**Background**

A car plant moves body parts on wheeled trolleys through aisles shared with people on foot. It needs a tow tractor that pulls the trolleys by itself, guided by laser reflectors on the walls, and that a standing driver can still ride and steer. The maker builds industrial trucks from steel plate, 200 of these a year. Its mill travels 650 mm, and it cuts straight-toothed gears only.

**Goals**

- Tow 3,000 kg at 6 km/h on level concrete and over short 2 % ramps.
- Stop the loaded train from 6 km/h within 2.5 m, also when power fails.
- Turn within a radius of 1.75 m, measured over the outermost point.
- Navigate with a clear view all round over trolleys 2.2 m high.
- Run an eight-hour shift on one charge, at an average draw of 900 W.
- Let staff charge and top up the battery without tools.
- Carry a driver of 100 kg, with a step no higher than 180 mm.

**Constraints**

- At most 2,150 mm long, 1,050 mm wide and 2,900 mm high, over everything.
- At most 1,200 kg with battery, the limit of the service lift.
- Cross floor joints and ridges of 10 mm.
- Take the plant's 24 V, 375 Ah lead-acid batteries with central filling: tray 621 × 281 × 627 mm, 295 kg, 320 A plug to DIN 43589.
- Couple to drawbar eyes 30 mm thick for a 25 mm pin, at heights of 235, 290, 345 and 400 mm.
- Indoor use. Meet ISO 3691-4 for driverless trucks, with emergency stops within reach from both sides and from the driver's place.
- Works cost under €30,000 each, and under €120,000 for all tooling.

---

**Grip comes first**

I start with the pull. I allow 1,060 kg for the tractor, so the train weighs 4,060 kg. At 2 % rolling resistance it needs 4,060 × 9.81 × 0.02 = 800 N on the level and 1,600 N on the ramp. One polyurethane tyre on dry concrete gives about half its load, so a single driven wheel needs well over 3.2 kN on it. Weight is therefore useful up to the lift's limit, and I build the chassis from welded S235 plate of 8 to 20 mm. A light tube frame would need ballast.

The battery is the largest movable weight. Between the axles, 338 mm behind the front wheel on a 1,050 mm wheelbase, it puts 68 % of its 295 kg on the front. Behind the driver it would lie past the rear axle and take load off the front. Laid lengthwise it would add 340 mm and make the tractor 2,254 mm long, over the limit. So it lies across, in a bay 287 mm wide between two bulkheads, and rolls out sideways on six rollers at 480 N each.

For steering I compare three layouts. A car-type axle turned to 45° sweeps 2.06 m at the bumper's corner. Two driven wheels steered by their speed difference turn tightly, but need two motors, gearboxes and brakes, which the cost aim speaks against. One steered and driven front wheel that turns ±90° pivots the tractor about its rear axle and sweeps 1.56 m. I take that.

A single front wheel needs castors beside it. Rigid ones would lift the drive wheel off the floor on a 10 mm ridge. I buy sprung ones that yield at 360 N and rise at 30 N/mm over 20 mm. Of an estimated 5.6 kN on the front, the drive wheel keeps 4.9 kN on a flat floor and 5.6 − 2 × 0.66 = 4.3 kN with both castors on the ridge.

**A motor that turns with its wheel**

Laid beside the wheel, motor and brake would reach 51 + 293 + 58 = 402 mm from the steering axis, past the body's half width of 395. So the motor stands upright on the gearbox and turns with it. A 3 kW motor gives 11.5 N m at 2,500 rpm. A 20:72 spur stage and a 7:39 bevel pair make 20.06:1, hence about 200 N m at the wheel continuously and 400 at the peak. The 127 mm wheel radius needs 101 N m on the level and 202 on the ramp, which is short.

I cut the spur stage here from case-hardening steel. The bevel pair is bought, since we cut straight teeth only. The housing is sand cast in ductile iron: it joins a drum, a neck and a gear chamber round one core, and 200 a year pays for a pattern. Draft, blends and machining stock follow from that. The wheel shaft is 42CrMo4 on two taper roller bearings; its 34 mm gear seat, less two keyways, sees about 62 MPa in shear at 400 N m.

The module turns in a sealed slewing bearing of 220 × 320 mm under a 20 mm S355 plate. Turning the tyre on the spot takes about 0.5 × 4,900 N × 0.102 m / √8 = 88 N m. A 400 W servo through 50:1 and a 19:114 gear gives 250 N m and 60°/s. Stops act 5° beyond the working range, and the motor's leads hang in loops long enough for that. A separate two-channel encoder on its own pinion reports the true angle.

**Rear wheels and coupling**

Each rear wheel runs on two ball bearings on an axle held at both ends. At 6 kN, twice the static load, the 30 mm axle bends at 45 MPa. The hitch has five jaws with 40 mm between them, one gap for each eye height. At the peak pull of 3,150 N the 25 mm pin, spanning 55 mm between jaw centres, bends at 28 MPa.

**People, driver and view**

The navigation scanner must look over 2.2 m trolleys yet pass under 2.9 m. I carry it on an arch of 60 × 60 × 4 tube behind the driver. A single post is cheaper, but two legs double the fore-and-aft stiffness and give the touch panel and two stop buttons a place. Each foot has six M10 bolts, a fitted shim and two dowels, so the mast returns to its position after service.

The wireless antenna stands on the tower behind the backrest. A rod of 280 mm would end at 1,160 mm, 25 below the top of the backrest's steel plate, which would shade it toward the front. So I buy one of 620 mm that radiates over its top 200 mm, from 1,300 mm up, and so looks over the grab handle at 1,288 mm too.

A safety scanner looks out through a 39 mm slot in the bumper. Below the slot runs a contact edge 30 mm deep, and the steel top plate ends behind its stroke. Two more stop buttons sit on the body's cheeks and one on the handlebar. A safety stop follows a watched ramp of 0.8 m/s²; then two separate outputs cut the torque and drop the spring brake.

The handlebar has no linkage to the wheel: a two-channel sensor reads it, so one steering drive serves both modes. The driver stands on 6 mm sheet over four rubber mounts of 90 N/mm. A 100 kg driver midway between them sinks it 981 / 360 = 2.7 mm; pillars stop it at 5 mm. Three switches under it detect a rider.

**Making it within the tooling money**

Chassis plates are laser cut, and most screws go into threads tapped in them, which saves loose nuts. The ledge round the nose is 739 mm wide, more than the mill travels, so I make it in two halves, weld them and grind the seam. Hood and top cover are vacuum formed in ABS: at 200 a year I won't spend the tooling money on injection moulds for pieces over 0.7 m wide. Only the console's two shells and the handlebar pod are injection moulded, as all three need screw bosses.

**Leads, assembly and service**

Power electronics sit on an aluminium plate on the front bulkhead; computer and safety controller sit in the rear tower. A harness and a supply lead run between them under the battery and platform. The mast is wired on the bench and plugs in at the tower.

The chassis is welded, tapped, drilled in line for the rear axles and powder coated. Rollers, wheels, castors and bumper follow. The drive module is built and filled with oil on the bench, lowered in whole and held by six M12 bolts. Then come electrics, platform, hitch, column, battery, covers, handlebar and mast. Two lid flaps open by hand for charging and topping up; changing the battery takes two hexagon keys.

**Against the brief**

- Towing 3,000 kg at 6 km/h: met by calculation, unless the stopping tests call for less speed, down a ramp or on the level. The ramp draws on the motor's short-time rating. With 10 mm of tread worn off, the tyre keeps 4.3 kN, less about 0.45 for the pull at the hitch, and still grips with 0.5 × 3.85 = 1.9 kN against 1.6 needed.
- Stopping in 2.5 m: to be tested. The ramp takes 1.74 m plus reaction. On power loss the brake gives 18 × 20.06 / 0.127 = 2.8 kN, so about 2.0 m plus closing time, even without rolling resistance. All braking goes through one tyre; a worn tread, a downhill ramp or a wet floor lengthens it. Before release I therefore measure these stops with the full train, set the safety scanner's field past the longest of them, and lower the speed limit wherever the stop exceeds 2.5 m, which costs time on each round. That would miss the 6 km/h asked for, so the buyer would have to agree to it first; otherwise the rear wheels need brakes too.
- Turning radius: met, 1.56 m against 1.75.
- View: met, the scanner's window starts at 2,546 mm, above its guard.
- Eight hours: missed with an aged battery, to be tested with a new one. 24 V × 375 Ah × 0.8 = 7.2 kWh, exactly 8 h at 900 W, with no reserve for an aged battery. One that has faded to 80 % of its capacity lasts 7.2 × 0.8 / 0.9 = 6.4 h and misses the shift, so I ask the buyer: may the tractor then charge or change its battery in a break?
- Charging and topping up without tools: met, as long as the coupling of the central filling lies under a flap, which I have to check on one of the plant's batteries.
- Driver and step: 160 mm of at most 180, met; the platform's response to a light rider at its edge is to be tested.
- Size: 1,914 × 936 × 2,624 mm, met; the limits are 2,150 × 1,050 × 2,900.
- Mass: 1,060 kg with 1,200 allowed, met as an estimate; to be weighed.
- Ridges of 10 mm: clearance met on new tyres, the lowest rigid edge is 25 mm up. With 10 mm worn off the drive tyre, the bumper's front edge sinks by 10 × 1,528 / 1,050 = 15 mm and has nothing to spare, so I have the tyre changed at 6 mm of wear, when the edge has sunk by 9 mm and still clears a ridge by 6. Climbing a ridge from a standstill with the full load is to be tested, but the sum is against it: the tyre meets a 10 mm edge at 23° and pulls 0.8 kN under 4.9, so it needs a grip of tan (23° + 9°) = 0.62 and has about 0.5. This stays open: either the buyer keeps stopping places clear of ridges, which I have yet to ask, or I must find a tyre with more grip.
- Battery and drawbar eyes: met, with the 281 mm tray in a 287 mm bay and the 30 mm eyes in 40 mm gaps at all four heights.
- ISO 3691-4: to be tested. The stop buttons are placed as asked.
- Cost and tooling: not costed, so neither the €30,000 each nor the €120,000 for tooling is shown; both need quotes before release. One drive, formed covers and plate work serve them.

One more weak spot: with both motors at their peak, 340 A flow through a 320 A plug and a 250 A fuse, and 325 A of it through a 250 A contactor, so the short-time ratings of all three must be checked. The model still has the battery without a reserve.

design.py (build123d, millimetres) builds the pieces and their assembly, and ends with product, the parts list, where each made piece names the folder of its shop programs. Its other words: bodies: what moves as one, the first standing still; joins: how the copies of a body hold; joints: a tree, each at 0 in the pose drawn; after: joints that move first; holds_by: the pair that keeps a setting, or hand, or load; stops: copies that meet at the end of a range; couples: gears, screws, belts and cables; rolls: how it runs on the floor; springs: their two ends; cables: drawn only; order: each copy with the way it comes from, and how far; show: about six seconds of the product at work; comes_out: pulls right out; along: threaded on before the wire is fixed; carries: the load of its use; yearly: how many are made in a year; spec: the ratings, loads, sizes and flows of such a product; drives: what moves each axis; unit: two parts of one bought reducer or screw; tolerances: datums, sizes and fits that matter, by piece. Part 1 of 5:

FILE: design.py
"""Stand-on tow tractor AGV for 3 t: welded chassis, one steered and driven wheel, sensor mast and safety bumper.

The origin lies on the floor under the steering axis; the tractor drives toward -y. Plates are drawn on the chassis' datum
lines, turned pieces about their own z axis. An outline is a list of corners (u, v) or (u, v, radius); a turned section is a
list of (radius, z) or (radius, z, chamfer).
"""
import functools
import math
from bisect import bisect
from itertools import accumulate

from build123d import *


X, Y, Z = Vector(1, 0, 0), Vector(0, 1, 0), Vector(0, 0, 1)
SIDES = (-1, 1)
CUT = Mode.SUBTRACT


def sin(degrees):
    return math.sin(math.radians(degrees))


def cos(degrees):
    return math.cos(math.radians(degrees))


def tan(degrees):
    return math.tan(math.radians(degrees))


def polar(radius, angle):
    return radius * cos(angle), radius * sin(angle)


def circle(diameter, count, first=0):
    return [polar(diameter / 2, first + 360 * k / count) for k in range(count)]


def grid(us, vs):
    return [(u, v) for u in us for v in vs]


def both(*values):
    return [s * v for v in values for s in SIDES]


def around(centre, spots):
    return [(centre[0] + u, centre[1] + v) for u, v in spots]


# ---------------------------------------------------------------- sizes
PITCH = {3: 0.5, 4: 0.7, 5: 0.8, 6: 1, 8: 1.25, 10: 1.5, 12: 1.75, 16: 2, 20: 2.5}
CLEAR = {3: 3.4, 4: 4.5, 5: 5.5, 6: 6.6, 8: 9, 10: 11, 12: 13.5, 16: 17.5}  # ISO 273, medium

# Chassis
HALF, NOSE, SEAM, TAPER = 395, -280, 10, 7
PLATE, WALL, SLAB, HEAVY = 8, 10, 12, 16
FLOOR_Z = 60
FLOOR_TOP = FLOOR_Z + SLAB
FLOOR_HALF = 380  # under the platform
SKIRT_Z, LIP_Z, SKIRT_R = 30, 235, 64
LEDGE_T, LEDGE_BEVEL, LEDGE_RUN_OUT, CHEEK_FLARE = 20, 16, 45, 20  # the bevel runs out from that angle round each corner, and the cheek's foot takes up its sweep
LEDGE_HALF, LEDGE_FRONT, LEDGE_END, LEDGE_TOOLING = 335, -206, -130, grid((40, 160, 280), [-217])  # under the hood
LIFT_HOLE, LIFT_HOLE_D = (52, 190), 20  # along the taper from the seam, and height
BAY_FRONT, BAY_REAR = 195, 482  # inner faces of the bulkheads, 6 wider than the battery's tray
FRONT_BULK, REAR_BULK = BAY_FRONT - WALL, BAY_REAR + WALL
CROWN_Z, CROWN_R, LID_T, LID_NOTCH, LID_HOLE = 950, 2000, 2, (50, 30), 7.5
FLAP_X, FLAP_GAP, FLAP_LIP, FLAP_OPEN = 240, 3, 15, 115  # hinge line, seam, the lip that it is lifted by, degrees
FLAP_FRONT, FLAP_REAR = BAY_FRONT - FLAP_GAP, REAR_BULK + FLAP_LIP
FLAP_Y, FLAP_VENT = (FLAP_FRONT + FLAP_REAR) / 2, (125, 4)
HINGE_L, HINGE_LEAF, HINGE_T, HINGE_D, HINGE_PIN, HINGE_END = 280, 22, 2, 8, 4, 40
HINGE_UP = HINGE_D / 2 + 0.3
DOOR_T = 3
DOOR_IN = HALF - DOOR_T
CHEEK_LONG, CHEEK_KNEE, CHEEK_TOP, CHEEK_SHORT, CHEEK_R = 208, 520, 900, 124, 900
VENT_U, VENT_W, VENT_PITCH = 58, 8, 18
VENTS = [(636, 8, 76), (254, 5, 88)]  # lowest slot, slots, length
DECK_Z, DECK_IN, DECK_FRONT, DECK_STEP = 390, 235, -160, (325, -112)
DECK_LEAD = (340, 90)
SHELF_Z, SHELF_IN, SHELF_FRONT = 160, 200, -110
RAIL_H, RAIL_Z = 50, (FLOOR_TOP, 845)
DOOR_SCREW_Y = (275, 425)
DOOR_SCREWS = grid(DOOR_SCREW_Y, [z + RAIL_H / 2 for z in RAIL_Z])
LUG, LUG_X = (40, 36), 200
LID_SCREW_Y = (BAY_FRONT + LUG[1] / 2, BAY_REAR - LUG[1] / 2)
TOWER_HALF, TOWER_FRONT, TOWER_REAR, TOWER_TOP = 272, 1030, 1280, 880
TOWER_IN, TOWER_BACK = TOWER_HALF - WALL, TOWER_REAR - HEAVY
SILL_Z = 135
GUARD = [(860, FLOOR_Z), (860, 205), (1000, 290), (1240, 290), (1240, FLOOR_Z)]
GUARD_R = 12
STRIP_W, STRIP_Z, COVER_Z = 28, 170, 152
COVER_SCREWS = grid(both(TOWER_IN - STRIP_W / 2), (220, 520, 820))
HARNESS, BUSH_D, BUSH_BORE = (-135, 102), 40, 34  # through both bulkheads
BAY_HOLES = [(-40, 856), (15, 878), (80, 900)]  # battery plus, minus, console lead
BAY_VENTS, BAY_VENT = grid(both(105, 195), [915]), (70, 8)  # the cells' gas leaves under the crown
CROWN_VENT = (58, 168, 936)  # from, to, foot: a notch in the rear bulkhead's top edge each side of the column, the bay's highest outlet
GROMMET = 16  # its hole
STRAP_AT, STRAP_W, STRAP_T, STRAP_R = (0, 960), 25, 3, 20  # the antistatic strap under the floor; its eyelet's seat is masked from the coat
STRAP_RUN = (-15, 25, 85, 125)  # from its screw: front end, both bends and tail
MAST_SOCKETS, MAST_SOCKET_H, MAST_PLUG = [(-112, 1185), (-65, 1185), (160, 1185)], 14, (15, 32)  # M12 to IEC 61076-2-101

# Rear wheels and castors
WHEELBASE, TRACK = 1050, 675
REAR_TYRE = (250, 80, 170)  # press-on band: outside, width, bore
AXLE = (WHEELBASE, REAR_TYRE[0] / 2)
B6206 = (30, 62, 16)
REAR_HUB_W, AXLE_HEAD, AXLE_THREAD, AXLE_PLAY = 65, 38, 20, 0.08  # both of the axle's holes are drilled in line after welding
AXLE_NUT_END, AXLE_RELIEF = 38, 4  # beyond the bearing seat
AXLE_WASHER = (21, 50, 6)  # it bridges the seat's hole under a nut at 200 N m
AXLE_PIN_HOLES = [(-11, 0), (11, 0)]
AXLE_SPACER = REAR_HUB_W - 2 * B6206[2]
CAP_D, CAP_T, CAP_SCREWS = 112, 4, [(-42, 0), (42, 0)]
CASTOR, CASTOR_WHEEL, TRAIL = (272, 60), (100, 40), 35
CASTOR_PLATE, CASTOR_HOLES = (140, 175, 6), grid(both(52.5), both(70))  # EN 12532 top plate
# The castors are sprung, so that the drive wheel keeps its load. Each gives way at 360 N and bears 960 N at its upper stop; of the front's
# 5.6 kN the drive wheel keeps 4.9 on a level floor, in a hollow of 3 mm 4.7, and with 10 mm of tread worn off 4.3.
CASTOR_RISE, CASTOR_BRIDGE, CASTOR_SLEEVE = 20, 136, (40, 74)  # travel; heights above the floor
CASTOR_RODS, CASTOR_ROD, CASTOR_SPRING = grid(both(38), [TRAIL]), 14, (3.5, 26, 74)  # the spring's wire, outside and free length

# Traction gearbox
TYRE = (254, 102, 165.1)  # press-on band 10 x 4 x 6 1/2 in
WHEEL_Z = TYRE[0] / 2
SPUR_M, MOTOR_TEETH, SPUR_TEETH = 2, 20, 72
BEVEL_M, BEVEL_TEETH, CROWN_TEETH, BEVEL_FACE = 3.5, 7, 39, 22
SPIRAL, BEVEL_PRESSURE, BEVEL_ADDENDUM, BEVEL_DEDENDUM, BEVEL_SHIFT = 35, 24, 0.85, 1.05, 0.38  # ISO 23509; the pressure angle is the transverse one
BEVEL_REACH = BEVEL_M * math.hypot(BEVEL_TEETH, CROWN_TEETH) / 2
BEVEL_COLLAR, BEVEL_SHANK, BEVEL_THREAD, BEVEL_NUT = (35, 6), 28, 12, (45, 9)  # behind the head; above the nut; the thread's length
LAY_X = SPUR_M * (MOTOR_TEETH + SPUR_TEETH) / 2
B32008, B32007 = (40, 68, 19, 19, 14.5), (35, 62, 18, 18, 14)  # ISO 355: bore, outside, width in all, width of the cone, of the cup
B32006, B32205 = (30, 55, 17, 17, 13), (25, 52, 19.25, 18, 15)
OUTER_ROOM, LOWER_ROOM = (61, 7), (48.5, 4)  # across and deep behind a cup: the cage runs there
WHEEL_SEAL, MOTOR_SEAL = (50, 72, 8), (25, 40, 7)  # DIN 3760
WEB_X, WEB_T, FLANGE_D, FLANGE_T, WHEEL_SPIGOT = -26, 14, 120, 14, 60
WHEEL_BOLTS = circle(95, 5)
NOSE_X, NOSE_R, OUTER_X, INNER_X, CROWN_HUB = -6, 44, 8, 80, 34  # along the wheel shaft
SEAL_SEAT = WHEEL_SEAL[2] + 1
WASHER_X, END_WASHER, BOLT_ROOM = INNER_X + CROWN_HUB, (48, 8), (24, 3)
# Crown wheel and spur gear are warmed to 150 C, no more, and pressed home on oiled seats with up to 60 kN, the wheel shaft standing on its
# flange and the pinion on a soft pad under its toe. They carry drive and brake by friction; their keys back them up. The end bolt, at
# 80 N m, clamps crown wheel, shim, inner cone and preload shim against the shaft's shoulder.
CROWN_BORE, CROWN_TIGHT, SPUR_TIGHT, PULLER_HOLES = 34, 0.06, 0.04, circle(76, 2, 90)
SHAFT_END, SHAFT_WAIST = WASHER_X - 1, 39.5
DRUM_X, DRUM_R, DRUM_BORE, COVER_X, COVER_R, COVER_T = 56, 82, 148, 136, 91, 8
SIDE_SCREWS = circle(166, 6)
DRAIN, FILLER_Y, FILLER_Z, FILLER_BOSS = (0, -58), 93, 290, 24  # filled to the filler's lower edge, the oil stands in the spur gears' teeth
CROWN_SHIM, PINION_SHIM, PRELOAD_SHIM = 0.5, 1, 1  # chosen to measure, with a slip-fit gauge for the crown wheel: two for the bevel set's mesh, one for the wheel bearings' preload
SHOULDER_X = INNER_X - B32007[3] - PRELOAD_SHIM
NECK_R, NECK_BLEND, LOWER_Z = 36, 10, 208
NECK_RIB = (14, 66, 80)  # thick at the parting; its reach on the drum and under the gear chamber
PAN_Z, CHAMBER_Z, RIM_Z, CASE_TOP, CASE_WALL = 261, 276, 294, 312, 8
CHAMBER_R, PINION_ROOM, EAR_R, DRAFT = 77, 28, 13, 1.5
CASE_SCREWS = grid([150], both(72)) + grid([50], both(82)) + grid([-60], both(32))
CASE_DOWELS, DOWEL_PLAY = [(0, -58), (0, 58)], 2
SPUR_Z, SPUR_W, SPUR_BORE, SPACER_H = 280, 25, 25, 5  # the spacer is ground to measure, from 5.8, for the pinion bearings' preload
SPUR_WINDOWS = circle(88, 6, 30)
UPPER_Z = SPUR_Z + SPUR_W + SPACER_H
PINION_Z, PINION_W, MOTOR_SHAFT, HEAD_ROOM = 279, 28, 19, (34, 8)
GEAR_LID_T, GEAR_LID_R, PINION_HOLE, DOG_HALF, DOG_R = 27, 140, 50, 20, 222
CASE_SINK, LID_THREAD = 11, 17
UPPER_SEAT, UPPER_ROOM = UPPER_Z + B32205[2] - CASE_TOP, (44, 3)
OIL_GROOVE = (8, 66)  # wide, and its reach from the pinion shaft: it scoops up what the spur gear throws, and feeds the upper bearing's small end
VENT_Z, VENT_BORE, VENT_THREAD = 12, 10.5, 14  # in the lid: from the air dome under the motor to the breather, 40 above the oil
MOTOR_Z = CASE_TOP + GEAR_LID_T
MOTOR_D, MOTOR_H, MOTOR_FLANGE, MOTOR_SPIGOT, SHIELD_H = 176, 293, (216, 14), 110, 75
MOTOR_SCREWS = circle(196, 4, 45)
PHASES, PHASE_Y = (-28, 0, 28), -106
BRAKE_Z, BRAKE = MOTOR_Z + MOTOR_H, (150, 58)
BRAKE_SCREWS, BRAKE_HUB = circle(132, 3, 30), (3, 31)
LEAD_PLATE_T, CLEAT, CLEAT_SCREWS = 4, (80, 20, 12), grid(both(14), [PHASE_Y])
KEYS = {10: (3, 3, 14), 19: (6, 6, 20), 20: (6, 6, 22), 25: (8, 7, 22), 34: (10, 8, 32)}  # DIN 6885 by shaft: width, height, length
CROWN_KEY_X = SHAFT_END - KEYS[CROWN_BORE][2] / 2
KEY_DEPTH = {3: (1.8, 1.4), 6: (3.5, 2.8), 8: (4, 3.3), 10: (5, 3.3)}  # in shaft and hub

# Steering
RING_M, RING_TEETH, STEER_TEETH, RING_T, REGISTER = 3, 114, 19, 24, 3
SLEW_BORE, SLEW_SPLIT, SLEW_D, SLEW_H, SLEW_STEP, SLEW_PLAY = 220, 268, 320, 30, 5, 0.2
SLEW_Z = MOTOR_Z + RING_T - REGISTER
RING_SCREWS, RING_DOWELS, SLEW_SCREWS = circle(244, 12, 15), circle(244, 2, 90), circle(296, 10, 18)
SLEW_SEAT = SLEW_Z + SLEW_STEP + SLEW_H - DECK_Z
DRIVE_T = 20
DRIVE_TOP = DECK_Z + DRIVE_T
DRIVE_OUTLINE = [(300, 180, 10), (-300, 180, 10), (-300, -160, 10), (-220, -215, 10), (220, -215, 10), (300, -160, 10)]
DRIVE_BOLT_X, DRIVE_BOLT_Y, DRIVE_DOWEL_Y = 270, (-130, 10, 140), -60
STEER_CENTRES, STEER_AT, ENCODER_AT = RING_M * (RING_TEETH + STEER_TEETH) / 2, 216, 324
STEER_XY, ENCODER_XY = polar(STEER_CENTRES, STEER_AT), polar(STEER_CENTRES, ENCODER_AT)
STEER_PILOT, STEER_SHAFT, STEER_SCREWS = 68, 20, grid(both(39), both(39))
STEER_PINION_Z, STEER_PINION_W, STEER_PINION_H, STEER_RECESS = MOTOR_Z + 2, 25, 39, 9
ENCODER_PILOT, ENCODER_SHAFT, ENCODER_SCREWS = 36, 10, grid(both(26), both(26))
ENCODER_PILOT_L, ENCODER_LEADS = 10, [(0, 0), (-18, 0)]  # clamping flange of the 58 mm size
ENCODER_NECK, ENCODER_SHOULDER, ENCODER_SEAT, ENCODER_THREAD = 14, -ENCODER_PILOT_L - 2, 20, 14  # a keyed shaft 10 x 20 under a shoulder, with a centre thread M4
STEER_RANGE, STEER_STOP, POST_D, POST_CIRCLE = 90, 95, 30, 212
POST_ANGLE = STEER_STOP + math.degrees(math.asin((DOG_HALF + POST_D / 2) / POST_CIRCLE))
POSTS = [polar(POST_CIRCLE, 270 + s * POST_ANGLE) for s in SIDES]
CENTRE_SWITCH = (0, -196)
TOOLING_D, RING_TOOLING, PLATE_TOOLING, LID_TOOLING = 6.6, circle(300, 4, 45), grid(both(215), (-185, 150)), [(-98, -30), (-98, 30), (0, -155)]  # to screw them down on the mill

# Battery bay
ROLLER_X, ROLLER_Z, ROLLER_D, ROLLER_PLAY = both(60, 185, 285), 108, 40, 3
ROLLER_L, ROLLER_SHOULDER = BAY_REAR - BAY_FRONT - ROLLER_PLAY, (10, 16)  # the rear end floats on a shoulder screw
BATTERY, BATTERY_Z = (621, 281, 627), ROLLER_Z + ROLLER_D / 2  # tray to DIN 43535 for 24 V, 3 PzS 375
CELL, CELL_GAP = (198, 65), 3  # IEC 60254-2
BAY_Y = (BAY_FRONT + BAY_REAR) / 2
LOCK, LOCK_T, LOCK_TOP, LOCK_PLAY = (225, 100), 6, 150, 1
SOCKET, SOCKET_SIZE, SOCKET_SCREWS = (-130, 867), (100, 88, 44), [(8, 0), (36, 0)]  # DIN 43589, 320 A
PLUG_OUT, PLUG_IN = 90, 38  # pulled right out, the plug leaves its leads their bend and 30 more before the door rail

# Covers
HOOD_T, HOOD_GAP, HOOD_R, HOOD_SEAM, HOOD_REAR, COVER_REAR = 3.8, 1.5, 48, 730, -120, 60  # the wall is what forming leaves of the sheet
HOOD_FRONT, HOOD_KNEE, HOOD_BROW, HOOD_FALL, KNEE_R, BROW_R = -234, 610, -180, 5, 900, 130
TRAY_Z, TRAY_W, TRAY_BACK, TRAY_R, BOSS_R, TRAY_EDGE = 796, 500, -60, 140, 85, 12
CREASE_Z, CREASE_R, CREASE_DEEP, CREASE_BOW = 766, 28, 3, 12000  # the hollow under the tray's lip; its bow lets it fade out to each side
HOOD_SCREWS, TOP_SCREWS, NUT_D = [(162, 300), (162, 640)], [(128, 765), (13, 815)], 9  # along the taper, and height
DOOR_Z, DOOR_TOP, DOOR_PULL, DOOR_SLOT = 62, 905, (388, 820), (250, 172)
KNEE_PAD = (770, 25, 170, 890)  # wide, thick, from, to
PLATFORM_T, PLATFORM_Y, PLATFORM_STEP, TONGUE_HALF, TONGUE_R, MOUNT = 6, REAR_BULK + 4, 855, 258, 8, (50, 70)
PLATFORM_Z = FLOOR_TOP + MOUNT[1]
PLATFORM_TOP = PLATFORM_Z + PLATFORM_T
FRONT_MOUNTS, REAR_MOUNTS, MAT_T, TREAD_T = grid(both(340), [530]), grid(both(220), [990]), 12, 3
MOUNTS = FRONT_MOUNTS + REAR_MOUNTS
PRESENCE, PRESENCE_SCREWS, PRESENCE_H = [(-210, 645), (0, 900), (210, 645)], [(-32, 0), (32, 0)], 53  # any one of the three reports a rider
STRIKER_GAP, STRIKER_L = 0.2, 25  # set from above; 50 kg anywhere on the platform press one striker down by 2 or more
PILLARS, PILLAR_H = grid(both(340), (600, 820)) + grid(both(170), [580]) + grid(both(60), [900]), MOUNT[1] - 5  # they stop the platform before sills and switches do

# Backrest and tower top
REST_Y, REST_T, REST_HALF, REST_TOP, REST_FOOT = 1110, 6, 195, 1185, 1048
REST_SCREWS = grid(both(60, 165), [1070])
PAD, PAD_Z, BOLSTER = (430, 215, 55), 1087, (105, 92)  # wide, high, thick; the bolster's height and thickness
HANDLE_D, HANDLE_WALL, HANDLE_HALF, HANDLE_Z, HANDLE_KNEE, HANDLE_RISE, HANDLE_R = 22, 2, 175, 1095, 1232, 15, 55
BEACON, BEACON_SCREWS = (-198, 1196), [(-30, 0), (30, 0)]
ANTENNA, INCHING = (80, 1215), [(220, 1160), (220, 1220)]
ANTENNA_FOOT, ANTENNA_ROD = (36, 30), (22, 620)  # across and high: the rod's top 200 radiate, above the backrest's plate and handle and below the cross panel
BUTTON_HOLE = 22.3  # IEC 60947-5-1

# Mast
TUBE, TUBE_WALL, TUBE_R, MAST_Y, MAST_HALF, MAST_SLANT = 60, 4, 6, 1275, 347, 30
LEG_X, KNEE_Z, SHOULDER_Z, MAST_TOP = MAST_HALF - TUBE / 2, 1040, 2105, 2390
CROWN_MID = MAST_TOP - TUBE / 2
CROWN_HALF = LEG_X - (CROWN_MID - SHOULDER_Z) * tan(MAST_SLANT)
SHOULDER_L = (CROWN_MID - SHOULDER_Z) / cos(MAST_SLANT)
MAST_SHIM_T, MAST_DOWEL = 3, (8, 24, 8)  # each foot stands clear of the tower, and a shim is chosen to fill the gap; the dowel's thread is the last size
FOOT_IN = TOWER_HALF + MAST_SHIM_T
FOOT_X = FOOT_IN + WALL
KNEE_L = (LEG_X - FOOT_X) / sin(MAST_SLANT)
FOOT_HOLE = (MAST_Y, KNEE_Z - KNEE_L * cos(MAST_SLANT))
FOOT = [(1170, 420, 10), (1272, 420, 10), (1272, 850, 20), (1314, 885, 10), (1314, 1042, 5), (1236, 1042, 5), (1170, 880, 20)]
FOOT_Y, FOOT_Z, FOOT_SLOT = (1192, 1244), (495, 660, 820), (80, 30)
FOOT_SCREWS, FOOT_DOWELS = grid(FOOT_Y, FOOT_Z), grid([sum(FOOT_Y) / 2], FOOT_Z[::2])  # the dowels are reamed through foot and tower with the mast set plumb
PANEL_Z, PANEL_H, PANEL_T, PANEL_LIP = 1640, 260, 2, 22
PANEL_HALF, PANEL_Y, PANEL_DEEP = MAST_HALF - TUBE, MAST_Y - TUBE / 2 + TUBE_R, TUBE - 2 * TUBE_R
PANEL_SCREWS, CLINCH_HOLE = grid((-270, -90, 90, 270), both(PANEL_H / 2 - 14)), 5.4
SCREEN, SCREEN_Z, SCREEN_SCREWS = (166, 124), 27, grid(both(96), both(50))
BUTTONS, KEY_SWITCH, PANEL_SOCKET = grid((-73, 0, 73), [-91]), (-200, 13), (-245, 24)
STOP_BOX, STOP_SCREWS, MAST_STOP_Z, CHEEK_STOP = 72, [(-21, -21), (21, 21)], 1611, (62, 815)
PLUG_HOLE = 20  # a lead's M12 plug passes it
CAGE_HALF, CAGE_DEEP, CAGE_H, CAGE_T = 118, 70, 145, 4
SADDLE_HALF, SADDLE_T = 65, 6
STUDS, CAGE_LEAD = grid(both(78), both(42)), -96
LEVEL_Z, LEVEL_T, LIDAR, LIDAR_SCREWS = MAST_TOP + 26, 6, (120, 116, 124), grid(both(42), both(42))
NOTCH_W, NOTCH_TOP = 24, CHEEK_STOP[1] + 10  # open below, so that the top cover lifts off past the stop buttons' leads

# Bumper
BUMPER_HALF, BUMPER_FRONT, BUMPER_REAR, BUMPER_R, BUMPER_CORNER, BUMPER_SWEEP, BUMPER_TUCK = 432, -508, -190, 960, 150, 21.5, 17
BUMPER_Z, SLOT_Z, BUMPER_TOP, BUMPER_T, EDGE_T = 25, 122, 165, 4, 30
FACING_T = 3  # soft sheet over the top plate; it folds away where it overhangs, so that the contact edge has its whole stroke
BUMPER_FLOOR, BUMPER_UNDER = BUMPER_Z + BUMPER_T, BUMPER_TOP - BUMPER_T
BACK_HALF, BACK_T, BACK_FLANGE, RIB_X = 280, 6, 60, 175
BUMPER_BOLTS, BUMPER_LEAD = grid(both(110, 245), [134]), (-80, 95)
BUMPER_SCREWS = grid(both(85, 255), [NOSE - 28])
EDGE_LEAD = (-7, 95)  # degrees from the middle, and height
SCANNER_Y, SCANNER_Z, SCANNER_SCREWS = -412, 78, grid(both(36), both(30))
CRADLE_T, CRADLE_HALF, CRADLE_FOOT, CRADLE_DEEP = 3, 58, 98, 90
CRADLE_SCREWS = grid(both(84), both(28))

# Console and handlebar
COLUMN_HALF, COLUMN_T, COLUMN_Z, COLUMN_TOP, COLUMN_LEAD, COLUMN_BUSH = 45, 15, 790, 1176, 1005, 30
COLUMN_FRONT = BAY_REAR - COLUMN_T
CONSOLE_LEADS, CONSOLE_FOOT = grid((-6, 0, 6), [BAY_REAR - 24]), 34  # they rise ahead of the column, and the console is open that far
COLUMN_SEAL, COLUMN_SEAL_T = (52, 36), 8  # half its width, and its depth: the lid's notch squeezes it by 29 %, and no gas gets into the console
COLUMN_SCREWS, BLOCK_SCREWS = grid(both(26), (815, 905)), grid(both(27), (1134, 1162))
BLOCK, BLOCK_Z, BLOCK_H, BLOCK_BORE, B6004 = 74, 1120, 70, 36, (20, 42, 12)
BAR_Y, BLOCK_TOP = BAY_REAR + BLOCK / 2, BLOCK_Z + BLOCK_H
BAR_RANGE, STOP_CIRCLE, STOP_PIN, STOP_SLOT, STOP_DEPTH = 60, 29, 10, 10.4, 7
STOP_PIN_IN = 15  # in the hub
SHELL_SCREWS, SHELL_T, SHELL_SEAT = [(24, 16), (24, 44)], 3, 3  # from the block's axis and foot
CONSOLE = [(176, 158, 1054, 1180, 4, 3.5, 1118), (235, 164, 1026, 1184, 4, 3.5, 1118), (305, 150, 992, 1186, 4, 3.2, 1115), (380, 132, 965, 1187, 4, 3, 1110),
           (450, 117, 953, 1188, 4.5, 3.5, 1100), (512, 106, 953, 1188, 5, 4, 1095), (576, 96, 985, 1188, 5, 4, 1100)]  # y, half width, from, to, fullness above and below, widest line
CONSOLE_EDGE = 22
BOSS_ROOT, WELL_EDGE = 1.5, 4.5  # radii in console and pod: where a screw's boss meets the wall, and at the mouth of its well
LAP, LAP_PLAY = 3, 0.1  # the right shell's lip lies in a rebate of the left one, and keeps the seam flush
CONSOLE_NOSE = CONSOLE[0][0] + CONSOLE_EDGE * (1 - cos(10))
SPOT_Z, SPOT_LEAD, SPOT_SCREWS = 1120, 14, [(-76, 0), (76, 0)]
ARM_T, ARM_H, ARM_END, SLEEVE_L = 6, 40, 90, 8
SENSOR_Z, SENSOR_H, SENSOR_T, SENSOR_STUB = 1080, 24, 4, 14
SENSOR_SCREWS, BRACKET_SCREWS = [(-31, 0), (31, 0)], grid(both(22), [1048])
HUB_Z, HUB_H, HUB_HALF, HUB_FRONT, HUB_REAR = BLOCK_TOP + 4, 52, 30, -40, 58
GRIP_Y, GRIP_Z, BAR_D, BAR_HALF = 38, 32, 22, 205  # from the hub's axis and foot
THROTTLE_X, THROTTLE_W, THROTTLE_D, GRIP_X = 66, 22, 46, 91
THROTTLE_COLLAR, THROTTLE_CORE, THROTTLE_LUG, THROTTLE_RANGE, WING_R, WING_ANGLE = 10, 30, 15, 25, 42, 35
HAND_GUARD_Y, HAND_GUARD_H, HAND_GUARD_T, HAND_GUARD_R = -98, 48, 4, 60
HAND_GUARD_DROP, HAND_GUARD_SCREWS = 10, grid(both(6), [0])
HAND_GUARD_END, HAND_GUARD_END_R = GRIP_Y + 22, 20
POD_H, POD_T, POD_SEAT, POD_STOP = 80, 3, 3, (0, 32)
POD_SCREWS, POD_RIBS, POD_RIB = grid(both(20), [-26]) + grid(both(22), [51]), grid(both(20), [13]), (16, 1.8)  # two bosses and two ribs round the stop button stand on the hub
POD_HORN, HORN_D = (0, -42), 16

# Hitch to DIN 15170
EYES, JAW_T, JAW_HALF, PIN_D, PIN_Y = (235, 290, 345, 400), 15, 40, 25, 1366
JAW_PITCH = EYES[1] - EYES[0]
JAW_Z = [EYES[0] - JAW_PITCH / 2 - JAW_T / 2 + k * JAW_PITCH for k in range(len(EYES) + 1)]
HITCH_HALF, HITCH_BOLTS = 92, grid(both(67), (EYES[0], EYES[-1]))
PIN_L, PIN_GRIP, PIN_TOP = 275, 70, JAW_Z[-1] + JAW_T
LOCK_PIN_D, LOCK_PIN_Z, LOCK_PIN_OUT = 6, JAW_Z[0] - 12, 70

# Electrics. A unit: its middle (x, z), size, and the thread and spots of its screws
POWER_T, POWER_SIZE, POWER_Z = 10, (740, 380), 640
POWER_Y, POWER_SCREWS = FRONT_BULK - POWER_T, grid(both(350), (470, 810))
CONTROL_T, CONTROL_SIZE, CONTROL_Z, SPACER_L = 4, (440, 470), 595, 15
CONTROL_Y, CONTROL_SCREWS = TOWER_BACK - SPACER_L - CONTROL_T, grid(both(200), (378, 812))
FOOT_T = 4
POWER_UNITS = {"inverter": ((250, 590), (140, 180, 60), 6, grid(both(59), both(79))),
               "steering drive": ((-262, 545), (100, 150, 45), 5, grid(both(40), both(66))),
               "contactor": ((110, 755), (100, 64, 44), 5, [(-41, 0), (41, 0)]),
               "brake relay": ((100, 485), (90, 56, 36), 5, [(-36, 0), (36, 0)]),
               "fuse": ((-82, 755), (140, 40, 26), 5, [(-61, 0), (61, 0)]),
               "fuse block": ((-110, 660), (100, 70, 30), 5, [(-41, 0), (41, 0)]),
               "junction box": ((-245, 735), (130, 130, 40), 5, [(-56, 0), (56, 0)]),
               "cleat": ((250, 735), (140, 24, 80), 5, [(-61, 0), (61, 0)]),
               "horn": ((-120, 520), (120, 84, 36), 5, [(-52, 0), (52, 0)])}
CONTROL_UNITS = {"computer": ((-85, 735), (210, 130, 60), 4, grid(both(97), both(50))),
                 "switch": ((125, 740), (110, 100, 40), 4, grid(both(47), both(35))),
                 "safety controller": ((125, 575), (130, 100, 85), 4, grid(both(57), both(35))),
                 "converter": ((-70, 425), (215, 90, 40), 4, grid(both(99), both(30)))}
BOARD, BOARD_R, BOARD_AT, BOARD_HOLES, STANDOFF_L = (120, 80, 1.6), 3, (-85, 570), grid(both(55), both(35)), 10
BOARD_PLUGS = {"supply": (-40, -30), "CAN": (-30, 30), "beacon": (10, 30), "safety": (38, -30)}

# Turned sections
SEAT = 0.02  # a bearing's or gear's seat is this much under size where it slides on
TIGHT, BALL_TIGHT = 0.04, 0.025  # the seat of a taper bearing's cup, and of a ball bearing's outer ring, is this much tight
DOWEL_TIGHT = 0.015  # m6
CONE_TIGHT = 0.015  # m6, the seats of the bevel pinion's two cones
PRESS, STRETCH = 0.25, 0.17  # a hub is this much over the bore of its tyre
DRIVE_HUB = [(WHEEL_SPIGOT / 2, WEB_X - WEB_T, 1), (69, WEB_X - WEB_T), (73, -TYRE[1] / 2), ((TYRE[2] + PRESS) / 2, -TYRE[1] / 2, 1.5),
             ((TYRE[2] + PRESS) / 2, TYRE[1] / 2, 1.5), (73, TYRE[1] / 2), (69, WEB_X), (WHEEL_SPIGOT / 2, WEB_X, 1)]
WHEEL_SHAFT = [(0, WEB_X - 10), (WHEEL_SPIGOT / 2 - SEAT, WEB_X - 10, 1), (WHEEL_SPIGOT / 2 - SEAT, WEB_X), (FLANGE_D / 2, WEB_X, 1), (FLANGE_D / 2, WEB_X + FLANGE_T, 1),
               (WHEEL_SEAL[0] / 2 + 2, WEB_X + FLANGE_T), (WHEEL_SEAL[0] / 2, WEB_X + FLANGE_T + 2), (WHEEL_SEAL[0] / 2, OUTER_X, 1), ((B32008[0] + TIGHT / 2) / 2, OUTER_X),
               ((B32008[0] + TIGHT / 2) / 2, OUTER_X + B32008[3] + 2), (SHAFT_WAIST / 2, OUTER_X + B32008[3] + 4), (SHAFT_WAIST / 2, SHOULDER_X), ((B32007[0] + TIGHT / 2) / 2, SHOULDER_X),
               ((B32007[0] + TIGHT / 2) / 2, INNER_X - 1), ((CROWN_BORE + CROWN_TIGHT) / 2, INNER_X + CROWN_SHIM), ((CROWN_BORE + CROWN_TIGHT) / 2, SHAFT_END, 1), (0, SHAFT_END)]
ORING = (142, 3)
SIDE_COVER = [(0, -8), (DRUM_BORE / 2 - 0.05, -8, 1), (DRUM_BORE / 2 - 0.05, -5.5), (DRUM_BORE / 2 - 2.4, -5.5), (DRUM_BORE / 2 - 2.4, -1.5), (DRUM_BORE / 2 - 0.05, -1.5),
              (DRUM_BORE / 2 - 0.05, 0), (COVER_R, 0, 0.5), (COVER_R, COVER_T, 1), (0, COVER_T)]
REAR_HUB = [(28, -REAR_HUB_W / 2 + B6206[2]), ((B6206[1] - BALL_TIGHT) / 2, -REAR_HUB_W / 2 + B6206[2]), ((B6206[1] - BALL_TIGHT) / 2, -REAR_HUB_W / 2, 1), (68, -REAR_HUB_W / 2), (75, -REAR_TYRE[1] / 2),
            ((REAR_TYRE[2] + PRESS) / 2, -REAR_TYRE[1] / 2, 1.5)]
REAR_HUB += [(r, -z, *c) for r, z, *c in REAR_HUB[::-1]]
AXLE_SHOULDER = HALF - (TRACK + REAR_HUB_W) / 2
AXLE_STEP = HALF - TOWER_IN - 2
REAR_AXLE = [(0, -AXLE_STEP - AXLE_NUT_END), (AXLE_THREAD / 2, -AXLE_STEP - AXLE_NUT_END, 2), (AXLE_THREAD / 2, -AXLE_STEP - AXLE_RELIEF), (8.2, -AXLE_STEP - AXLE_RELIEF), (8.2, -AXLE_STEP), (B6206[0] / 2 - SEAT / 2, -AXLE_STEP, 1),
             (B6206[0] / 2 - SEAT / 2, -AXLE_SHOULDER), ((AXLE_HEAD - AXLE_PLAY) / 2, -AXLE_SHOULDER, 1), ((AXLE_HEAD - AXLE_PLAY) / 2, -0.5, 1), (0, -0.5)]
STOP_POST = [(0, 0), (POST_D / 2, 0, 1.5), (POST_D / 2, DECK_Z - CASE_TOP, 0.5), (0, DECK_Z - CASE_TOP)]
HITCH_PIN = [(0, -PIN_L), (PIN_D / 2 - 5, -PIN_L), (PIN_D / 2, -PIN_L + 14), (PIN_D / 2, 0), (19, 0, 0.5), (19, 10, 2), (9, 10), (9, PIN_GRIP, 1), (0, PIN_GRIP)]
STEM_FOOT, STEM_THREAD, STEM_TOP = SENSOR_Z + 4 - BLOCK_Z, 10, HUB_Z + HUB_H - BLOCK_Z
STEM = [(4, STEM_FOOT), (SENSOR_STUB / 2, STEM_FOOT, 0.5), (SENSOR_STUB / 2, -STEM_THREAD), (10 - SEAT / 2, -STEM_THREAD, 1), (10 - SEAT / 2, -1), (9.2, -1), (9.2, 1), (10 - SEAT / 2, 1), (10 - SEAT / 2, BLOCK_H), (13, BLOCK_H, 0.5),
        (13, HUB_Z - BLOCK_Z, 0.5), (10 - SEAT, HUB_Z - BLOCK_Z), (10 - SEAT, STEM_TOP, 1), (4, STEM_TOP)]
STEM_FLATS = [(9, STEM_TOP - 32, STEM_TOP), (6, STEM_FOOT, -12)]  # from the axis, from, to


def sleeve(bore, outside, length, edge=0.5):
    return [(bore / 2, 0, edge), (outside / 2, 0, edge), (outside / 2, length, edge), (bore / 2, length, edge)]


def tip_radius(module, teeth):
    return module * (teeth + 2) / 2


BACKLASH = 0.06  # of the module, off each gear
SPACER_TUBE = sleeve(B6206[0] + 0.5, 38, AXLE_SPACER)
STEM_SPACER = sleeve(B6004[0] + 0.3, 26, BLOCK_H - 2 * B6004[2])
GEAR_SPACER = sleeve(B32205[0] + 0.2, 34, SPACER_H)
CROWN_WASHER = sleeve(CLEAR[12], *END_WASHER)
MOTOR_PINION = sleeve(MOTOR_SHAFT, 2 * tip_radius(SPUR_M, MOTOR_TEETH), PINION_W)
SPUR_GEAR = sleeve(SPUR_BORE, 2 * tip_radius(SPUR_M, SPUR_TEETH), SPUR_W)
PINION_TIP = tip_radius(RING_M, STEER_TEETH)
STEER_PINION = [(15, 0, 0.5), (PINION_TIP, 0, 0.5), (PINION_TIP, STEER_PINION_W, 0.5), (20, STEER_PINION_W), (20, STEER_PINION_H, 0.5),
                (STEER_SHAFT / 2, STEER_PINION_H, 0.5), (STEER_SHAFT / 2, STEER_RECESS), (15, STEER_RECESS)]
ENCODER_FACE, ENCODER_HUB = (4, 19), DRIVE_TOP + ENCODER_SHOULDER - STEER_PINION_Z
ENCODER_PINION = [(0, ENCODER_FACE[0]), (PINION_TIP, ENCODER_FACE[0], 0.5), (PINION_TIP, ENCODER_FACE[1], 0.5), (14, ENCODER_FACE[1]), (14, ENCODER_HUB, 0.5), (0, ENCODER_HUB)]
ENCODER_RECESS, ENCODER_KEY_Z = (16, ENCODER_HUB - ENCODER_SEAT - 0.5), ENCODER_SHOULDER - ENCODER_SEAT / 2

# Terminals and plugs on the units' lids: u, v, the way that the lead leaves, and its diameter
UP, DOWN, LEFT, RIGHT = (0, 1), (0, -1), (-1, 0), (1, 0)
PORTS = {"inverter": {"plus": (-40, 88, UP, 12), "minus": (-20, 88, UP, 12), "U": (0, 88, UP, 11), "V": (20, 88, UP, 11), "W": (40, 88, UP, 11), "brake": (-48, 40, LEFT, 5),
                      "sensor": (-48, 20, LEFT, 5), "return": (-48, -10, LEFT, 7), "key": (-48, -30, LEFT, 4), "CAN": (-48, -50, LEFT, 6), "enable": (-48, -66, LEFT, 4)},
         "steering drive": {"supply": (20, 73, UP, 8), "signals": (-18, 73, UP, 6), "motor": (-29, 30, LEFT, 8), "feedback": (-29, 5, LEFT, 5), "angle": (29, -60, RIGHT, 5),
                            "centre": (-29, -30, LEFT, 4), "CAN": (29, -30, RIGHT, 6)},
         "contactor": {"in": (-16, 30, UP, 12), "out": (16, 30, UP, 12), "branch": (16, -30, DOWN, 7), "coil": (-30, -15, LEFT, 4), "relay": (-10, -30, DOWN, 4)},
         "brake relay": {"coil": (0, 26, UP, 4), "in": (25, 0, RIGHT, 5), "out": (25, -16, RIGHT, 5)},
         "fuse": {"in": (-38, 18, UP, 12), "out": (38, 18, UP, 12), "controls": (38, -18, DOWN, 6)},
         "fuse block": {"plus": (30, 18, RIGHT, 7), "key": (30, 0, RIGHT, 4), "minus": (30, -18, RIGHT, 7), "controls": (5, 33, UP, 6), "steering": (-30, -12, LEFT, 8), "tower": (-18, -33, DOWN, 9)},
         "junction box": {"harness": (-45, -36, LEFT, 12), "drives": (-35, -63, DOWN, 6), "horn": (42, -63, DOWN, 4), "coil": (45, -30, RIGHT, 4), "bumper": (-45, -10, LEFT, 7), "edge": (-45, 10, LEFT, 4),
                          "stop 1": (-36, 63, UP, 5), "stop 2": (-18, 63, UP, 5), "handlebar": (0, 63, UP, 4), "angle": (16, 63, UP, 4), "lamp": (32, 63, UP, 4),
                          "enable": (10, -63, DOWN, 4), "speed": (45, 10, RIGHT, 5), "steering": (45, -10, RIGHT, 5)},
         "cleat": {},
         "horn": {"lead": (-40, 0, LEFT, 4)},
         "computer": {"panel": (-27, 63, UP, 9), "supply": (-70, -63, DOWN, 6), "CAN": (-30, -63, DOWN, 5), "network": (86, 45, RIGHT, 6), "drives": (86, -45, RIGHT, 5)},
         "switch": {"network": (-36, 40, LEFT, 6), "scanner": (-22, 48, UP, 7), "antenna": (8, 48, UP, 4), "supply": (0, -48, DOWN, 5)},
         "safety controller": {"harness": (30, -48, DOWN, 12), "supply": (-30, -48, DOWN, 6), "stops": (35, 48, UP, 8), "inching 1": (46, 20, RIGHT, 4),
                               **{f"presence {k}": (u, -48, DOWN, 5) for k, u in enumerate((-14, -2, 10), 1)},
                               "inching 2": (46, 0, RIGHT, 4), "board": (-46, 0, LEFT, 6), "CAN": (-46, 30, LEFT, 5), "switch": (0, 48, UP, 5)},
         "converter": {"in": (-65, -43, DOWN, 9), "computer": (-85, 43, UP, 6), "board": (-55, 43, UP, 5), "safety": (88, 30, RIGHT, 6)}}
MOTOR_SENSORS, BRAKE_LEAD, STEER_LEADS, BATTERY_POLES = grid(both(38), [-84]), (45, 0), [(0, -18), (0, 18)], grid([-270], both(1.5 * (CELL[1] + CELL_GAP)))


# ---------------------------------------------------------------- sketches and features
def outline(corners):
    """A sketch through the corners; a third number rounds a corner."""
    with BuildSketch() as sketch:
        with BuildLine():
            ends = []
            for before, corner, after in zip(corners[-1:] + corners, corners, corners[1:] + corners[:1]):
                p = Vector(corner[:2])
                if len(corner) == 2 or not corner[2]:
                    ends.append((p, p))
                    continue
                a, b = (Vector(before[:2]) - p).normalized(), (Vector(after[:2]) - p).normalized()
                half = a.get_angle(b) / 2
                ends.append((p + a * corner[2] / tan(half), p + b * corner[2] / tan(half)))
                ThreePointArc(ends[-1][0], p + (a + b).normalized() * corner[2] * (1 / sin(half) - 1), ends[-1][1])
            for (_, start), (end, _) in zip(ends, ends[1:] + ends[:1]):
                Line(start, end)
        make_face()
    face = sketch.face()
    return face if face.normal_at().Z > 0 else -face


def beside(path, by):
    """The path moved to its left; rounded corners keep their centres."""
    points, moved = [Vector(p[:2]) for p in path], []
    for k, p in enumerate(points):
        a = (p - points[k - 1] if k else points[1] - p).normalized()
        b = (points[k + 1] - p).normalized() if k < len(points) - 1 else a
        q = p + Z.cross(a + b) * by / (1 + a.dot(b))
        moved.append((q.X, q.Y, *(r - math.copysign(1, a.cross(b).Z) * by for r in path[k][2:])))
    return moved


def bent(path, thickness):
    """The section of a bent sheet that lies to the left of the path."""
    return outline(path + beside(path, thickness)[::-1])


def mirrored(half):
    """The corners of the +u side, then those of the -u side on the way back."""
    return half + [(-u, *rest) for u, *rest in half[::-1] if u]


def box_corners(u0, u1, v0, v1, radius=0):
    return [(u0, v0, radius), (u1, v0, radius), (u1, v1, radius), (u0, v1, radius)]


def chamfered(section):
    """A turned section with its chamfers as corners of their own."""
    corners = []
    for before, corner, after in zip(section[-1:] + section, section, section[1:] + section[:1]):
        p = Vector(corner[:2])
        near = [p + (Vector(other[:2]) - p).normalized() * corner[2] for other in (before, after)] if len(corner) > 2 else [p]
        corners += [(q.X, q.Y) for q in near]
    return corners


def turn(section, at=Location(), mode=Mode.ADD):
    revolve(at * Plane.XZ.location * outline(chamfered(section)), Axis(at), mode=mode)


def holes(diameter, spots):
    with Locations(*spots):
        Circle(diameter / 2, mode=CUT)


def block(x0, x1, y0, y1, z0, z1, radius=0, mode=Mode.ADD):
    extrude(Pos(0, 0, z0) * outline(box_corners(x0, x1, y0, y1, radius)), z1 - z0, dir=Z, mode=mode)


def rods(diameter, z0, z1, spots=((0, 0),), on=Plane.XY, mode=Mode.ADD):
    with Locations(*[on.location * Pos(u, v, (z0 + z1) / 2) for u, v in spots]):
        Cylinder(diameter / 2, abs(z1 - z0), mode=mode)


def cones(diameter, z0, z1, spots, on=Plane.XY, mode=Mode.ADD):
    """Moulded bosses and pins: that diameter at z0, widening with their draft up to z1."""
    with Locations(*[on.location * Pos(u, v, (z0 + z1) / 2) for u, v in spots]):
        Cone(diameter / 2, diameter / 2 + (z1 - z0) * tan(0.7), z1 - z0, mode=mode)

def wells(diameter, z0, z1, spots, radius, on=Plane.XY):
    """Drafted wells from a floor at z0 out through the skin, their mouths rounded."""
    cones(diameter, z0, z1, spots, on, CUT)
    on_mouth = lambda p: p.Z > z0 + 1 and any(math.dist((p.X, p.Y), spot) < diameter / 2 + 1 for spot in spots)
    fillet([edge for edge in edges(Select.LAST) if all(on_mouth(on.to_local_coords(edge @ t)) for t in (0, 0.5, 1))], radius)


def drill(diameter, z0, z1, spots=((0, 0),), on=Plane.XY):
    rods(diameter, z0, z1, spots, on, CUT)


def tap(size, mouth, end, spots=((0, 0),), on=Plane.XY):
    """Blind threads; the core hole goes two and a half pitches further."""
    drill(size, mouth, end, spots, on)
    drill(round(size - PITCH[size], 1), mouth, end + math.copysign(2.5 * PITCH[size], end - mouth), spots, on)


def hole_and_slot(d, z0, z1, spots):
    """For two dowels on a line along x or y: the hole locates, the slot only clocks."""
    drill(d, z0, z1, spots[:1])
    with BuildSketch(Plane.XY.offset(z0)) as slot:
        with Locations(spots[1]):
            SlotOverall(d + DOWEL_PLAY, d, rotation=90 * (abs(spots[1][1] - spots[0][1]) > d))
    extrude(slot.sketch, z1 - z0, mode=CUT)


def key_seat(shaft, middle, side=1, run_out=0):
    """A keyway on the +x or -x side of a shaft; run_out lengthens it upward."""
    width, _, length = KEYS[shaft]
    with BuildSketch(Plane.YZ.offset(side * (shaft / 2 - KEY_DEPTH[width][0]))) as seat:
        with Locations((0, middle + run_out / 2)):
            SlotOverall(length + run_out, width, rotation=90)
    extrude(seat.sketch, shaft, dir=side * X, mode=CUT)


def keyway(shaft, z0, z1, twice=False):
    width = KEYS[shaft][0]
    reach = shaft / 2 + KEY_DEPTH[width][1]
    block(-reach * twice, reach, -width / 2, width / 2, z0, z1, mode=CUT)


def teeth(module, count):
    """An involute gear of 20 degrees with a tooth on +x."""
    pitch, base = module * count / 2, module * count / 2 * cos(20)
    root, tip = pitch - 1.25 * module, pitch + module
    involute = lambda r: math.sqrt(r * r / base ** 2 - 1) - math.acos(base / r)
    half = lambda r: math.degrees((math.pi / 2 - BACKLASH) / count + involute(pitch) - involute(max(r, base)))
    low = max(root, base)
    radii = [low + (tip - low) * (k / 4) ** 1.5 for k in range(5)]
    step = 360 / count
    with BuildLine() as tooth:
        for s in SIDES:
            Spline(*[polar(r, s * half(r)) for r in radii])
            if low > root:
                Line(polar(root, s * half(low)), polar(low, s * half(low)))
        ThreePointArc(polar(tip, -half(tip)), polar(tip, 0), polar(tip, half(tip)))
        ThreePointArc(polar(root, half(low)), polar(root, step / 2), polar(root, step - half(low)))
    return Face(Wire([edge.rotate(Axis.Z, k * step) for k in range(count) for edge in tooth.edges()]))


def bevel_point(count, mate, distance, height):
    """Radius and z, from the apex, of the point that lies so many modules above a bevel gear's pitch cone."""
    angle = math.degrees(math.atan2(count, mate) + math.atan(height * BEVEL_M / BEVEL_REACH))
    return distance * sin(angle), distance * cos(angle)


def bevel_gaps(count, mate, shift, hand, first):
    """The tooth gaps of a spiral bevel gear with its apex at the origin: spherical involutes along a spiral. At mid face one lies at the angle first."""
    cone = math.atan2(count, mate)
    base = math.asin(math.sin(cone) * cos(BEVEL_PRESSURE))
    root, tip = (cone + math.atan(height * BEVEL_M / BEVEL_REACH) for height in (shift - BEVEL_DEDENDUM, shift + BEVEL_ADDENDUM + 0.05))
    involute = lambda a: math.acos(min(math.cos(a) / math.cos(base), 1)) / math.sin(base) - math.acos(min(math.tan(base) / math.tan(a), 1))
    half = lambda a: (math.pi / 2 - 2 * shift * tan(BEVEL_PRESSURE) + BACKLASH) / count + involute(a) - involute(cone)
    twist = lambda distance: hand * tan(SPIRAL) * math.log(distance / (BEVEL_REACH - BEVEL_FACE / 2)) / math.sin(cone)
    ray = lambda a, b: Vector(math.sin(a) * math.cos(b), math.sin(a) * math.sin(b), math.cos(a))
    sections = []
    for distance in (BEVEL_REACH + 4 - (BEVEL_FACE + 8) * k / 8 for k in range(9)):
        middle = ray(cone, twist(distance))
        flat = lambda way: way * distance / way.dot(middle)
        point = lambda a, b: flat(ray(a, b + twist(flat(ray(a, b + twist(distance))).length)))
        left, right = ([point(a, s * half(a)) for a in (root + (tip - root) * k / 5 for k in range(6))] for s in SIDES)
        above = point(tip + math.radians(3), 0)
        sections.append(Wire([Edge.make_spline(left), Edge.make_line(left[-1], above), Edge.make_line(above, right[-1]), Edge.make_spline(right[::-1]), Edge.make_line(right[0], left[0])]))
    gap = Solid.make_loft(sections)
    return [gap.rotate(Axis.Z, first + 360 * k / count) for k in range(count)]


def hull(discs):
    """The belt round discs (u, v, radius) that are listed anticlockwise."""
    ways = []
    for (u0, v0, r0), (u1, v1, r1) in zip(discs, discs[1:] + discs[:1]):
        ways.append(math.degrees(math.atan2(v1 - v0, u1 - u0) - math.acos((r0 - r1) / math.hypot(u1 - u0, v1 - v0))))
    on = lambda disc, angle: Vector(disc[:2]) + Vector(polar(disc[2], angle))
    with BuildSketch() as belt:
        with BuildLine():
            for k, disc in enumerate(discs):
                ThreePointArc(on(disc, ways[k - 1]), on(disc, ways[k - 1] + (ways[k] - ways[k - 1]) % 360 / 2), on(disc, ways[k]))
                Line(on(disc, ways[k]), on(discs[(k + 1) % len(discs)], ways[k]))
        make_face()
    return belt.face()


def half_section(y, half, z0, z1, above, below, widest, lean, over):
    """Half of a superellipse across y, fuller or rounder above and below its widest line, with draft from x = -over on."""
    edges = []
    for high, power in ((z1 - widest, above), (z0 - widest, below)):
        fall = math.copysign(tan(2 * DRAFT), high)
        quarter = [(sin(k / 4) ** (2 / power), cos(k / 4) ** (2 / power) if k < 360 else 0) for k in range(361)]
        fine = [Vector(x := u * (half + over) - over, y + lean * x, widest + v * (high - fall * u * half)) for u, v in quarter]
        run = [0, *accumulate((b - a).length for a, b in zip(fine, fine[1:]))]
        spots = [(bisect(run, s := run[-1] * k / 8) - 1, s) for k in range(1, 8)]
        points = [fine[0], *(fine[i] + (fine[i + 1] - fine[i]) * ((s - run[i]) / (run[i + 1] - run[i])) for i, s in spots), fine[-1]]
        ways = [way.normalized() * (run[-1] / 8) for way in (Vector(1, lean, -fall), Vector(0, 0, -high))]
        edges.append(Edge.make_spline(points, ways, parameters=list(range(9)), scale=False))
    return Wire([*edges, Edge.make_line(edges[1] @ 0, edges[0] @ 0)])


def sculpted(rows, edge, wall=0):
    """The +x half of a smooth solid along y through the rows, its ends rounded by edge; with wall, the room inside it."""
    inward = (-1, 1, -1)
    slope = lambda k, i: (rows[min(k + 1, len(rows) - 1)][i] - rows[max(k - 1, 0)][i]) / (rows[min(k + 1, len(rows) - 1)][0] - rows[max(k - 1, 0)][0])
    rows = [(r[0], *(r[i] + wall * math.hypot(1, slope(k, i)) * s for i, s in enumerate(inward, 1)), *r[4:]) for k, r in enumerate(rows)]
    edge -= wall
    end = lambda r, way: [(r[0] + way * (wall + edge * (1 - cos(a))), *(r[i] + edge * (1 - sin(a)) * s for i, s in enumerate(inward, 1)), *r[4:]) for a in (10, 30, 50, 70, 90)]
    rows = end(rows[0], 1) + rows[1:-1] + end(rows[-1], -1)[::-1]
    steps = [math.hypot(b[0] - a[0], max(abs(v - u) for u, v in zip(a[1:4], b[1:4]))) for a, b in zip(rows, rows[1:])]
    rates = [[(v - u) / h for u, v in zip(a, b)] for a, b, h in zip(rows, rows[1:], steps)]
    slopes = [rates[0], *([2 * p * q / (p + q) if p * q > 0 else 0 for p, q in zip(a, b)] for a, b in zip(rates, rates[1:])), rates[-1]]
    sections, count, leans = [], 32, (tan(0.6) * bool(wall), -tan(1))
    for i in range(count):
        s, k = i * sum(steps) / (count - 1), 0
        while k < len(steps) - 1 and s > steps[k]:
            s, k = s - steps[k], k + 1
        t, h = s / steps[k], steps[k]
        r = [(1 + 2 * t) * (1 - t) ** 2 * a + t * (1 - t) ** 2 * h * p + t * t * (3 - 2 * t) * b + t * t * (t - 1) * h * q for a, b, p, q in zip(rows[k], rows[k + 1], slopes[k], slopes[k + 1])]
        sections.append(half_section(*r, leans[0] + (leans[1] - leans[0]) * (r[0] - rows[0][0]) / (rows[-1][0] - rows[0][0]), 4 + wall))
    return Solid.make_loft(sections)


# ---------------------------------------------------------------- places
def level(z):
    return Pos(0, 0, z)


def across(y):
    """For a plate drawn in (x, z): its back lies at y, and it stands toward the front."""
    return Plane.XZ.offset(-y).location


def along(side, outer, thickness):
    """For a plate drawn in (y, z) whose outer face lies that far from the middle."""
    return Plane.YZ.offset(outer - thickness if side > 0 else -outer).location


def paired(side, z, thickness):
    """For a level plate drawn for the +x side; the other one is turned over."""
    return level(z) if side > 0 else level(z + thickness) * Rot(0, 180, 0)


def aim(point, way, x_way=None):
    """At the point, with z along the way."""
    return Plane(point, x_dir=x_way, z_dir=way).location


def taper_half(y):
    return HALF + (y - SEAM) * tan(TAPER)


def inner_half(y):
    return taper_half(y) - PLATE / cos(TAPER)


def on_cheek(side, u, z, out=0):
    """On the outer face of a cheek or of the skirt, u ahead of the seam; z points outward."""
    way = Vector(side * cos(TAPER), -sin(TAPER), 0)
    return aim(Vector(side * (HALF - u * sin(TAPER)), SEAM - u * cos(TAPER), z) + way * out, way, Z.cross(way))


def on_crown(x, y, out=0):
    return Pos(0, y, CROWN_Z - CROWN_R) * Rot(0, math.degrees(math.asin(x / CROWN_R)), 0) * Pos(0, 0, CROWN_R + out)


def spread(place, spots, z=0, flip=False):
    return [place * Pos(u, v, z) * Rot(180 * flip, 0, 0) for u, v in spots]


def meshed(at, teeth_count, driver_count):
    """The turn of a pinion that stands at that angle from a gear with a tooth on +x."""
    return Rot(0, 0, at + 180 + 180 / teeth_count + at * driver_count / teeth_count)


NOSE_PLANE = Plane(across(CONSOLE_NOSE) * Pos(0, SPOT_Z))
ON_STEER = Pos(*STEER_XY, DRIVE_TOP) * Rot(0, 0, STEER_AT)
ON_ENCODER = Pos(*ENCODER_XY, DRIVE_TOP) * Rot(0, 0, ENCODER_AT)
EDGE_OUTLET = aim((BUMPER_R * sin(EDGE_LEAD[0]), BUMPER_FRONT + BUMPER_R * (1 - cos(EDGE_LEAD[0])), EDGE_LEAD[1] - BUMPER_Z), (sin(EDGE_LEAD[0]), -cos(EDGE_LEAD[0]), 0))


# ---------------------------------------------------------------- chassis weldment
def make_floor():
    with BuildPart() as floor:
        with BuildSketch():
            add(outline(mirrored([(DOOR_IN, BAY_FRONT), (DOOR_IN, REAR_BULK), (FLOOR_HALF, REAR_BULK), (FLOOR_HALF, GUARD[0][0]), (TOWER_HALF, GUARD[0][0]), (TOWER_HALF, TOWER_BACK)])))
            holes(8, MOUNTS + PILLARS + [STRAP_AT])
            holes(5, [spot for at in PRESENCE for spot in around(at, PRESENCE_SCREWS)])
            holes(20, grid(both(265), [BAY_Y]))  # drains
        extrude(amount=SLAB)
    return floor.part


def bulkhead_sketch(foot, roller_hole):
    with BuildSketch() as sketch:
        with Locations((0, CROWN_Z - CROWN_R)):
            Circle(CROWN_R - LID_T)
        add(outline(box_corners(-DOOR_IN, DOOR_IN, foot, CROWN_Z)), mode=Mode.INTERSECT)
        holes(roller_hole, grid(ROLLER_X, [ROLLER_Z]))
        holes(BUSH_D, [HARNESS])
    return sketch.sketch


def make_front_bulkhead():
    with BuildPart() as bulkhead:
        with BuildSketch():
            add(bulkhead_sketch(FLOOR_Z, CLEAR[8]))
            holes(BUSH_D, BAY_HOLES)
            holes(8, POWER_SCREWS)
            holes(6, around(SOCKET, SOCKET_SCREWS))
        extrude(amount=WALL)
    return bulkhead.part


def make_rear_bulkhead():
    with BuildPart() as bulkhead:
        with BuildSketch():
            add(bulkhead_sketch(FLOOR_TOP, CLEAR[ROLLER_SHOULDER[0]]))
            holes(10, COLUMN_SCREWS)
            with Locations(*BAY_VENTS):
                SlotOverall(*BAY_VENT, mode=CUT)
            add([outline(box_corners(*sorted(s * x for x in CROWN_VENT[:2]), CROWN_VENT[2], CROWN_Z + 10, 5)) for s in SIDES], mode=CUT)
        extrude(amount=WALL)
    return bulkhead.part


def skirt_path():
    """The skirt's outer face, from the -x seam round the nose."""
    corner = (taper_half(NOSE), NOSE, SKIRT_R + PLATE)
    return [(-HALF, SEAM), (-corner[0], *corner[1:]), corner, (HALF, SEAM)]


def skirt_step(out):
    """Ahead of here the skirt is lower, and the ledge lies on it."""
    return tuple(on_cheek(1, CHEEK_LONG, 0, out).position)[:2]


def make_skirt():
    with BuildPart() as skirt:
        extrude(level(SKIRT_Z) * bent(skirt_path(), PLATE), LIP_Z - SKIRT_Z, dir=Z)
        extrude(level(LIP_Z - LEDGE_T) * outline(mirrored([(HALF, NOSE - 1), skirt_step(PLATE), skirt_step(-2 * PLATE)])), LEDGE_T, dir=Z, mode=CUT)
        front = Plane.XZ.offset(-NOSE)
        drill(CLEAR[12], 0, -PLATE, BUMPER_BOLTS, front)
        drill(BUSH_D, 0, -PLATE, [BUMPER_LEAD], front)
        for s in SIDES:
            drill(LIFT_HOLE_D, 0, -PLATE, on=Plane(on_cheek(s, *LIFT_HOLE)))
    return skirt.part


def ledge_sketch(side):
    """The ledge is two halves, welded and ground flush, since the whole is longer than the mill's travel"""
    corners = [(0, NOSE), skirt_path()[2], skirt_step(0), skirt_step(-PLATE), (inner_half(LEDGE_END), LEDGE_END), (LEDGE_HALF, LEDGE_END), (LEDGE_HALF, LEDGE_FRONT, 40), (0, LEDGE_FRONT)]
    return outline([(side * x, *rest) for x, *rest in corners])


def bevel_path():
    """The foot of the ledge's bevel, from -x to +x."""
    x, y, radius = skirt_path()[2]
    x += radius * (tan(LEDGE_RUN_OUT / 2) - tan((90 - TAPER) / 2))
    return mirrored([(-x - 80, y + 80 * tan(LEDGE_RUN_OUT)), (-x, y, radius)])


def make_ledge_right():
    foot = beside(bevel_path(), LEDGE_BEVEL - LEDGE_T)
    with BuildPart() as ledge:
        extrude(ledge_sketch(1), LEDGE_T, dir=Z)
        extrude(outline([*foot, (foot[-1][0], 0), (foot[0][0], 0)]), LEDGE_T, taper=45, mode=Mode.INTERSECT)
        drill(TOOLING_D, 0, LEDGE_T, LEDGE_TOOLING)
    return ledge.part


def make_ledge_left():
    with BuildPart() as ledge:
        add(mirror(make_ledge_right(), Plane.YZ, mode=Mode.PRIVATE))
    return ledge.part
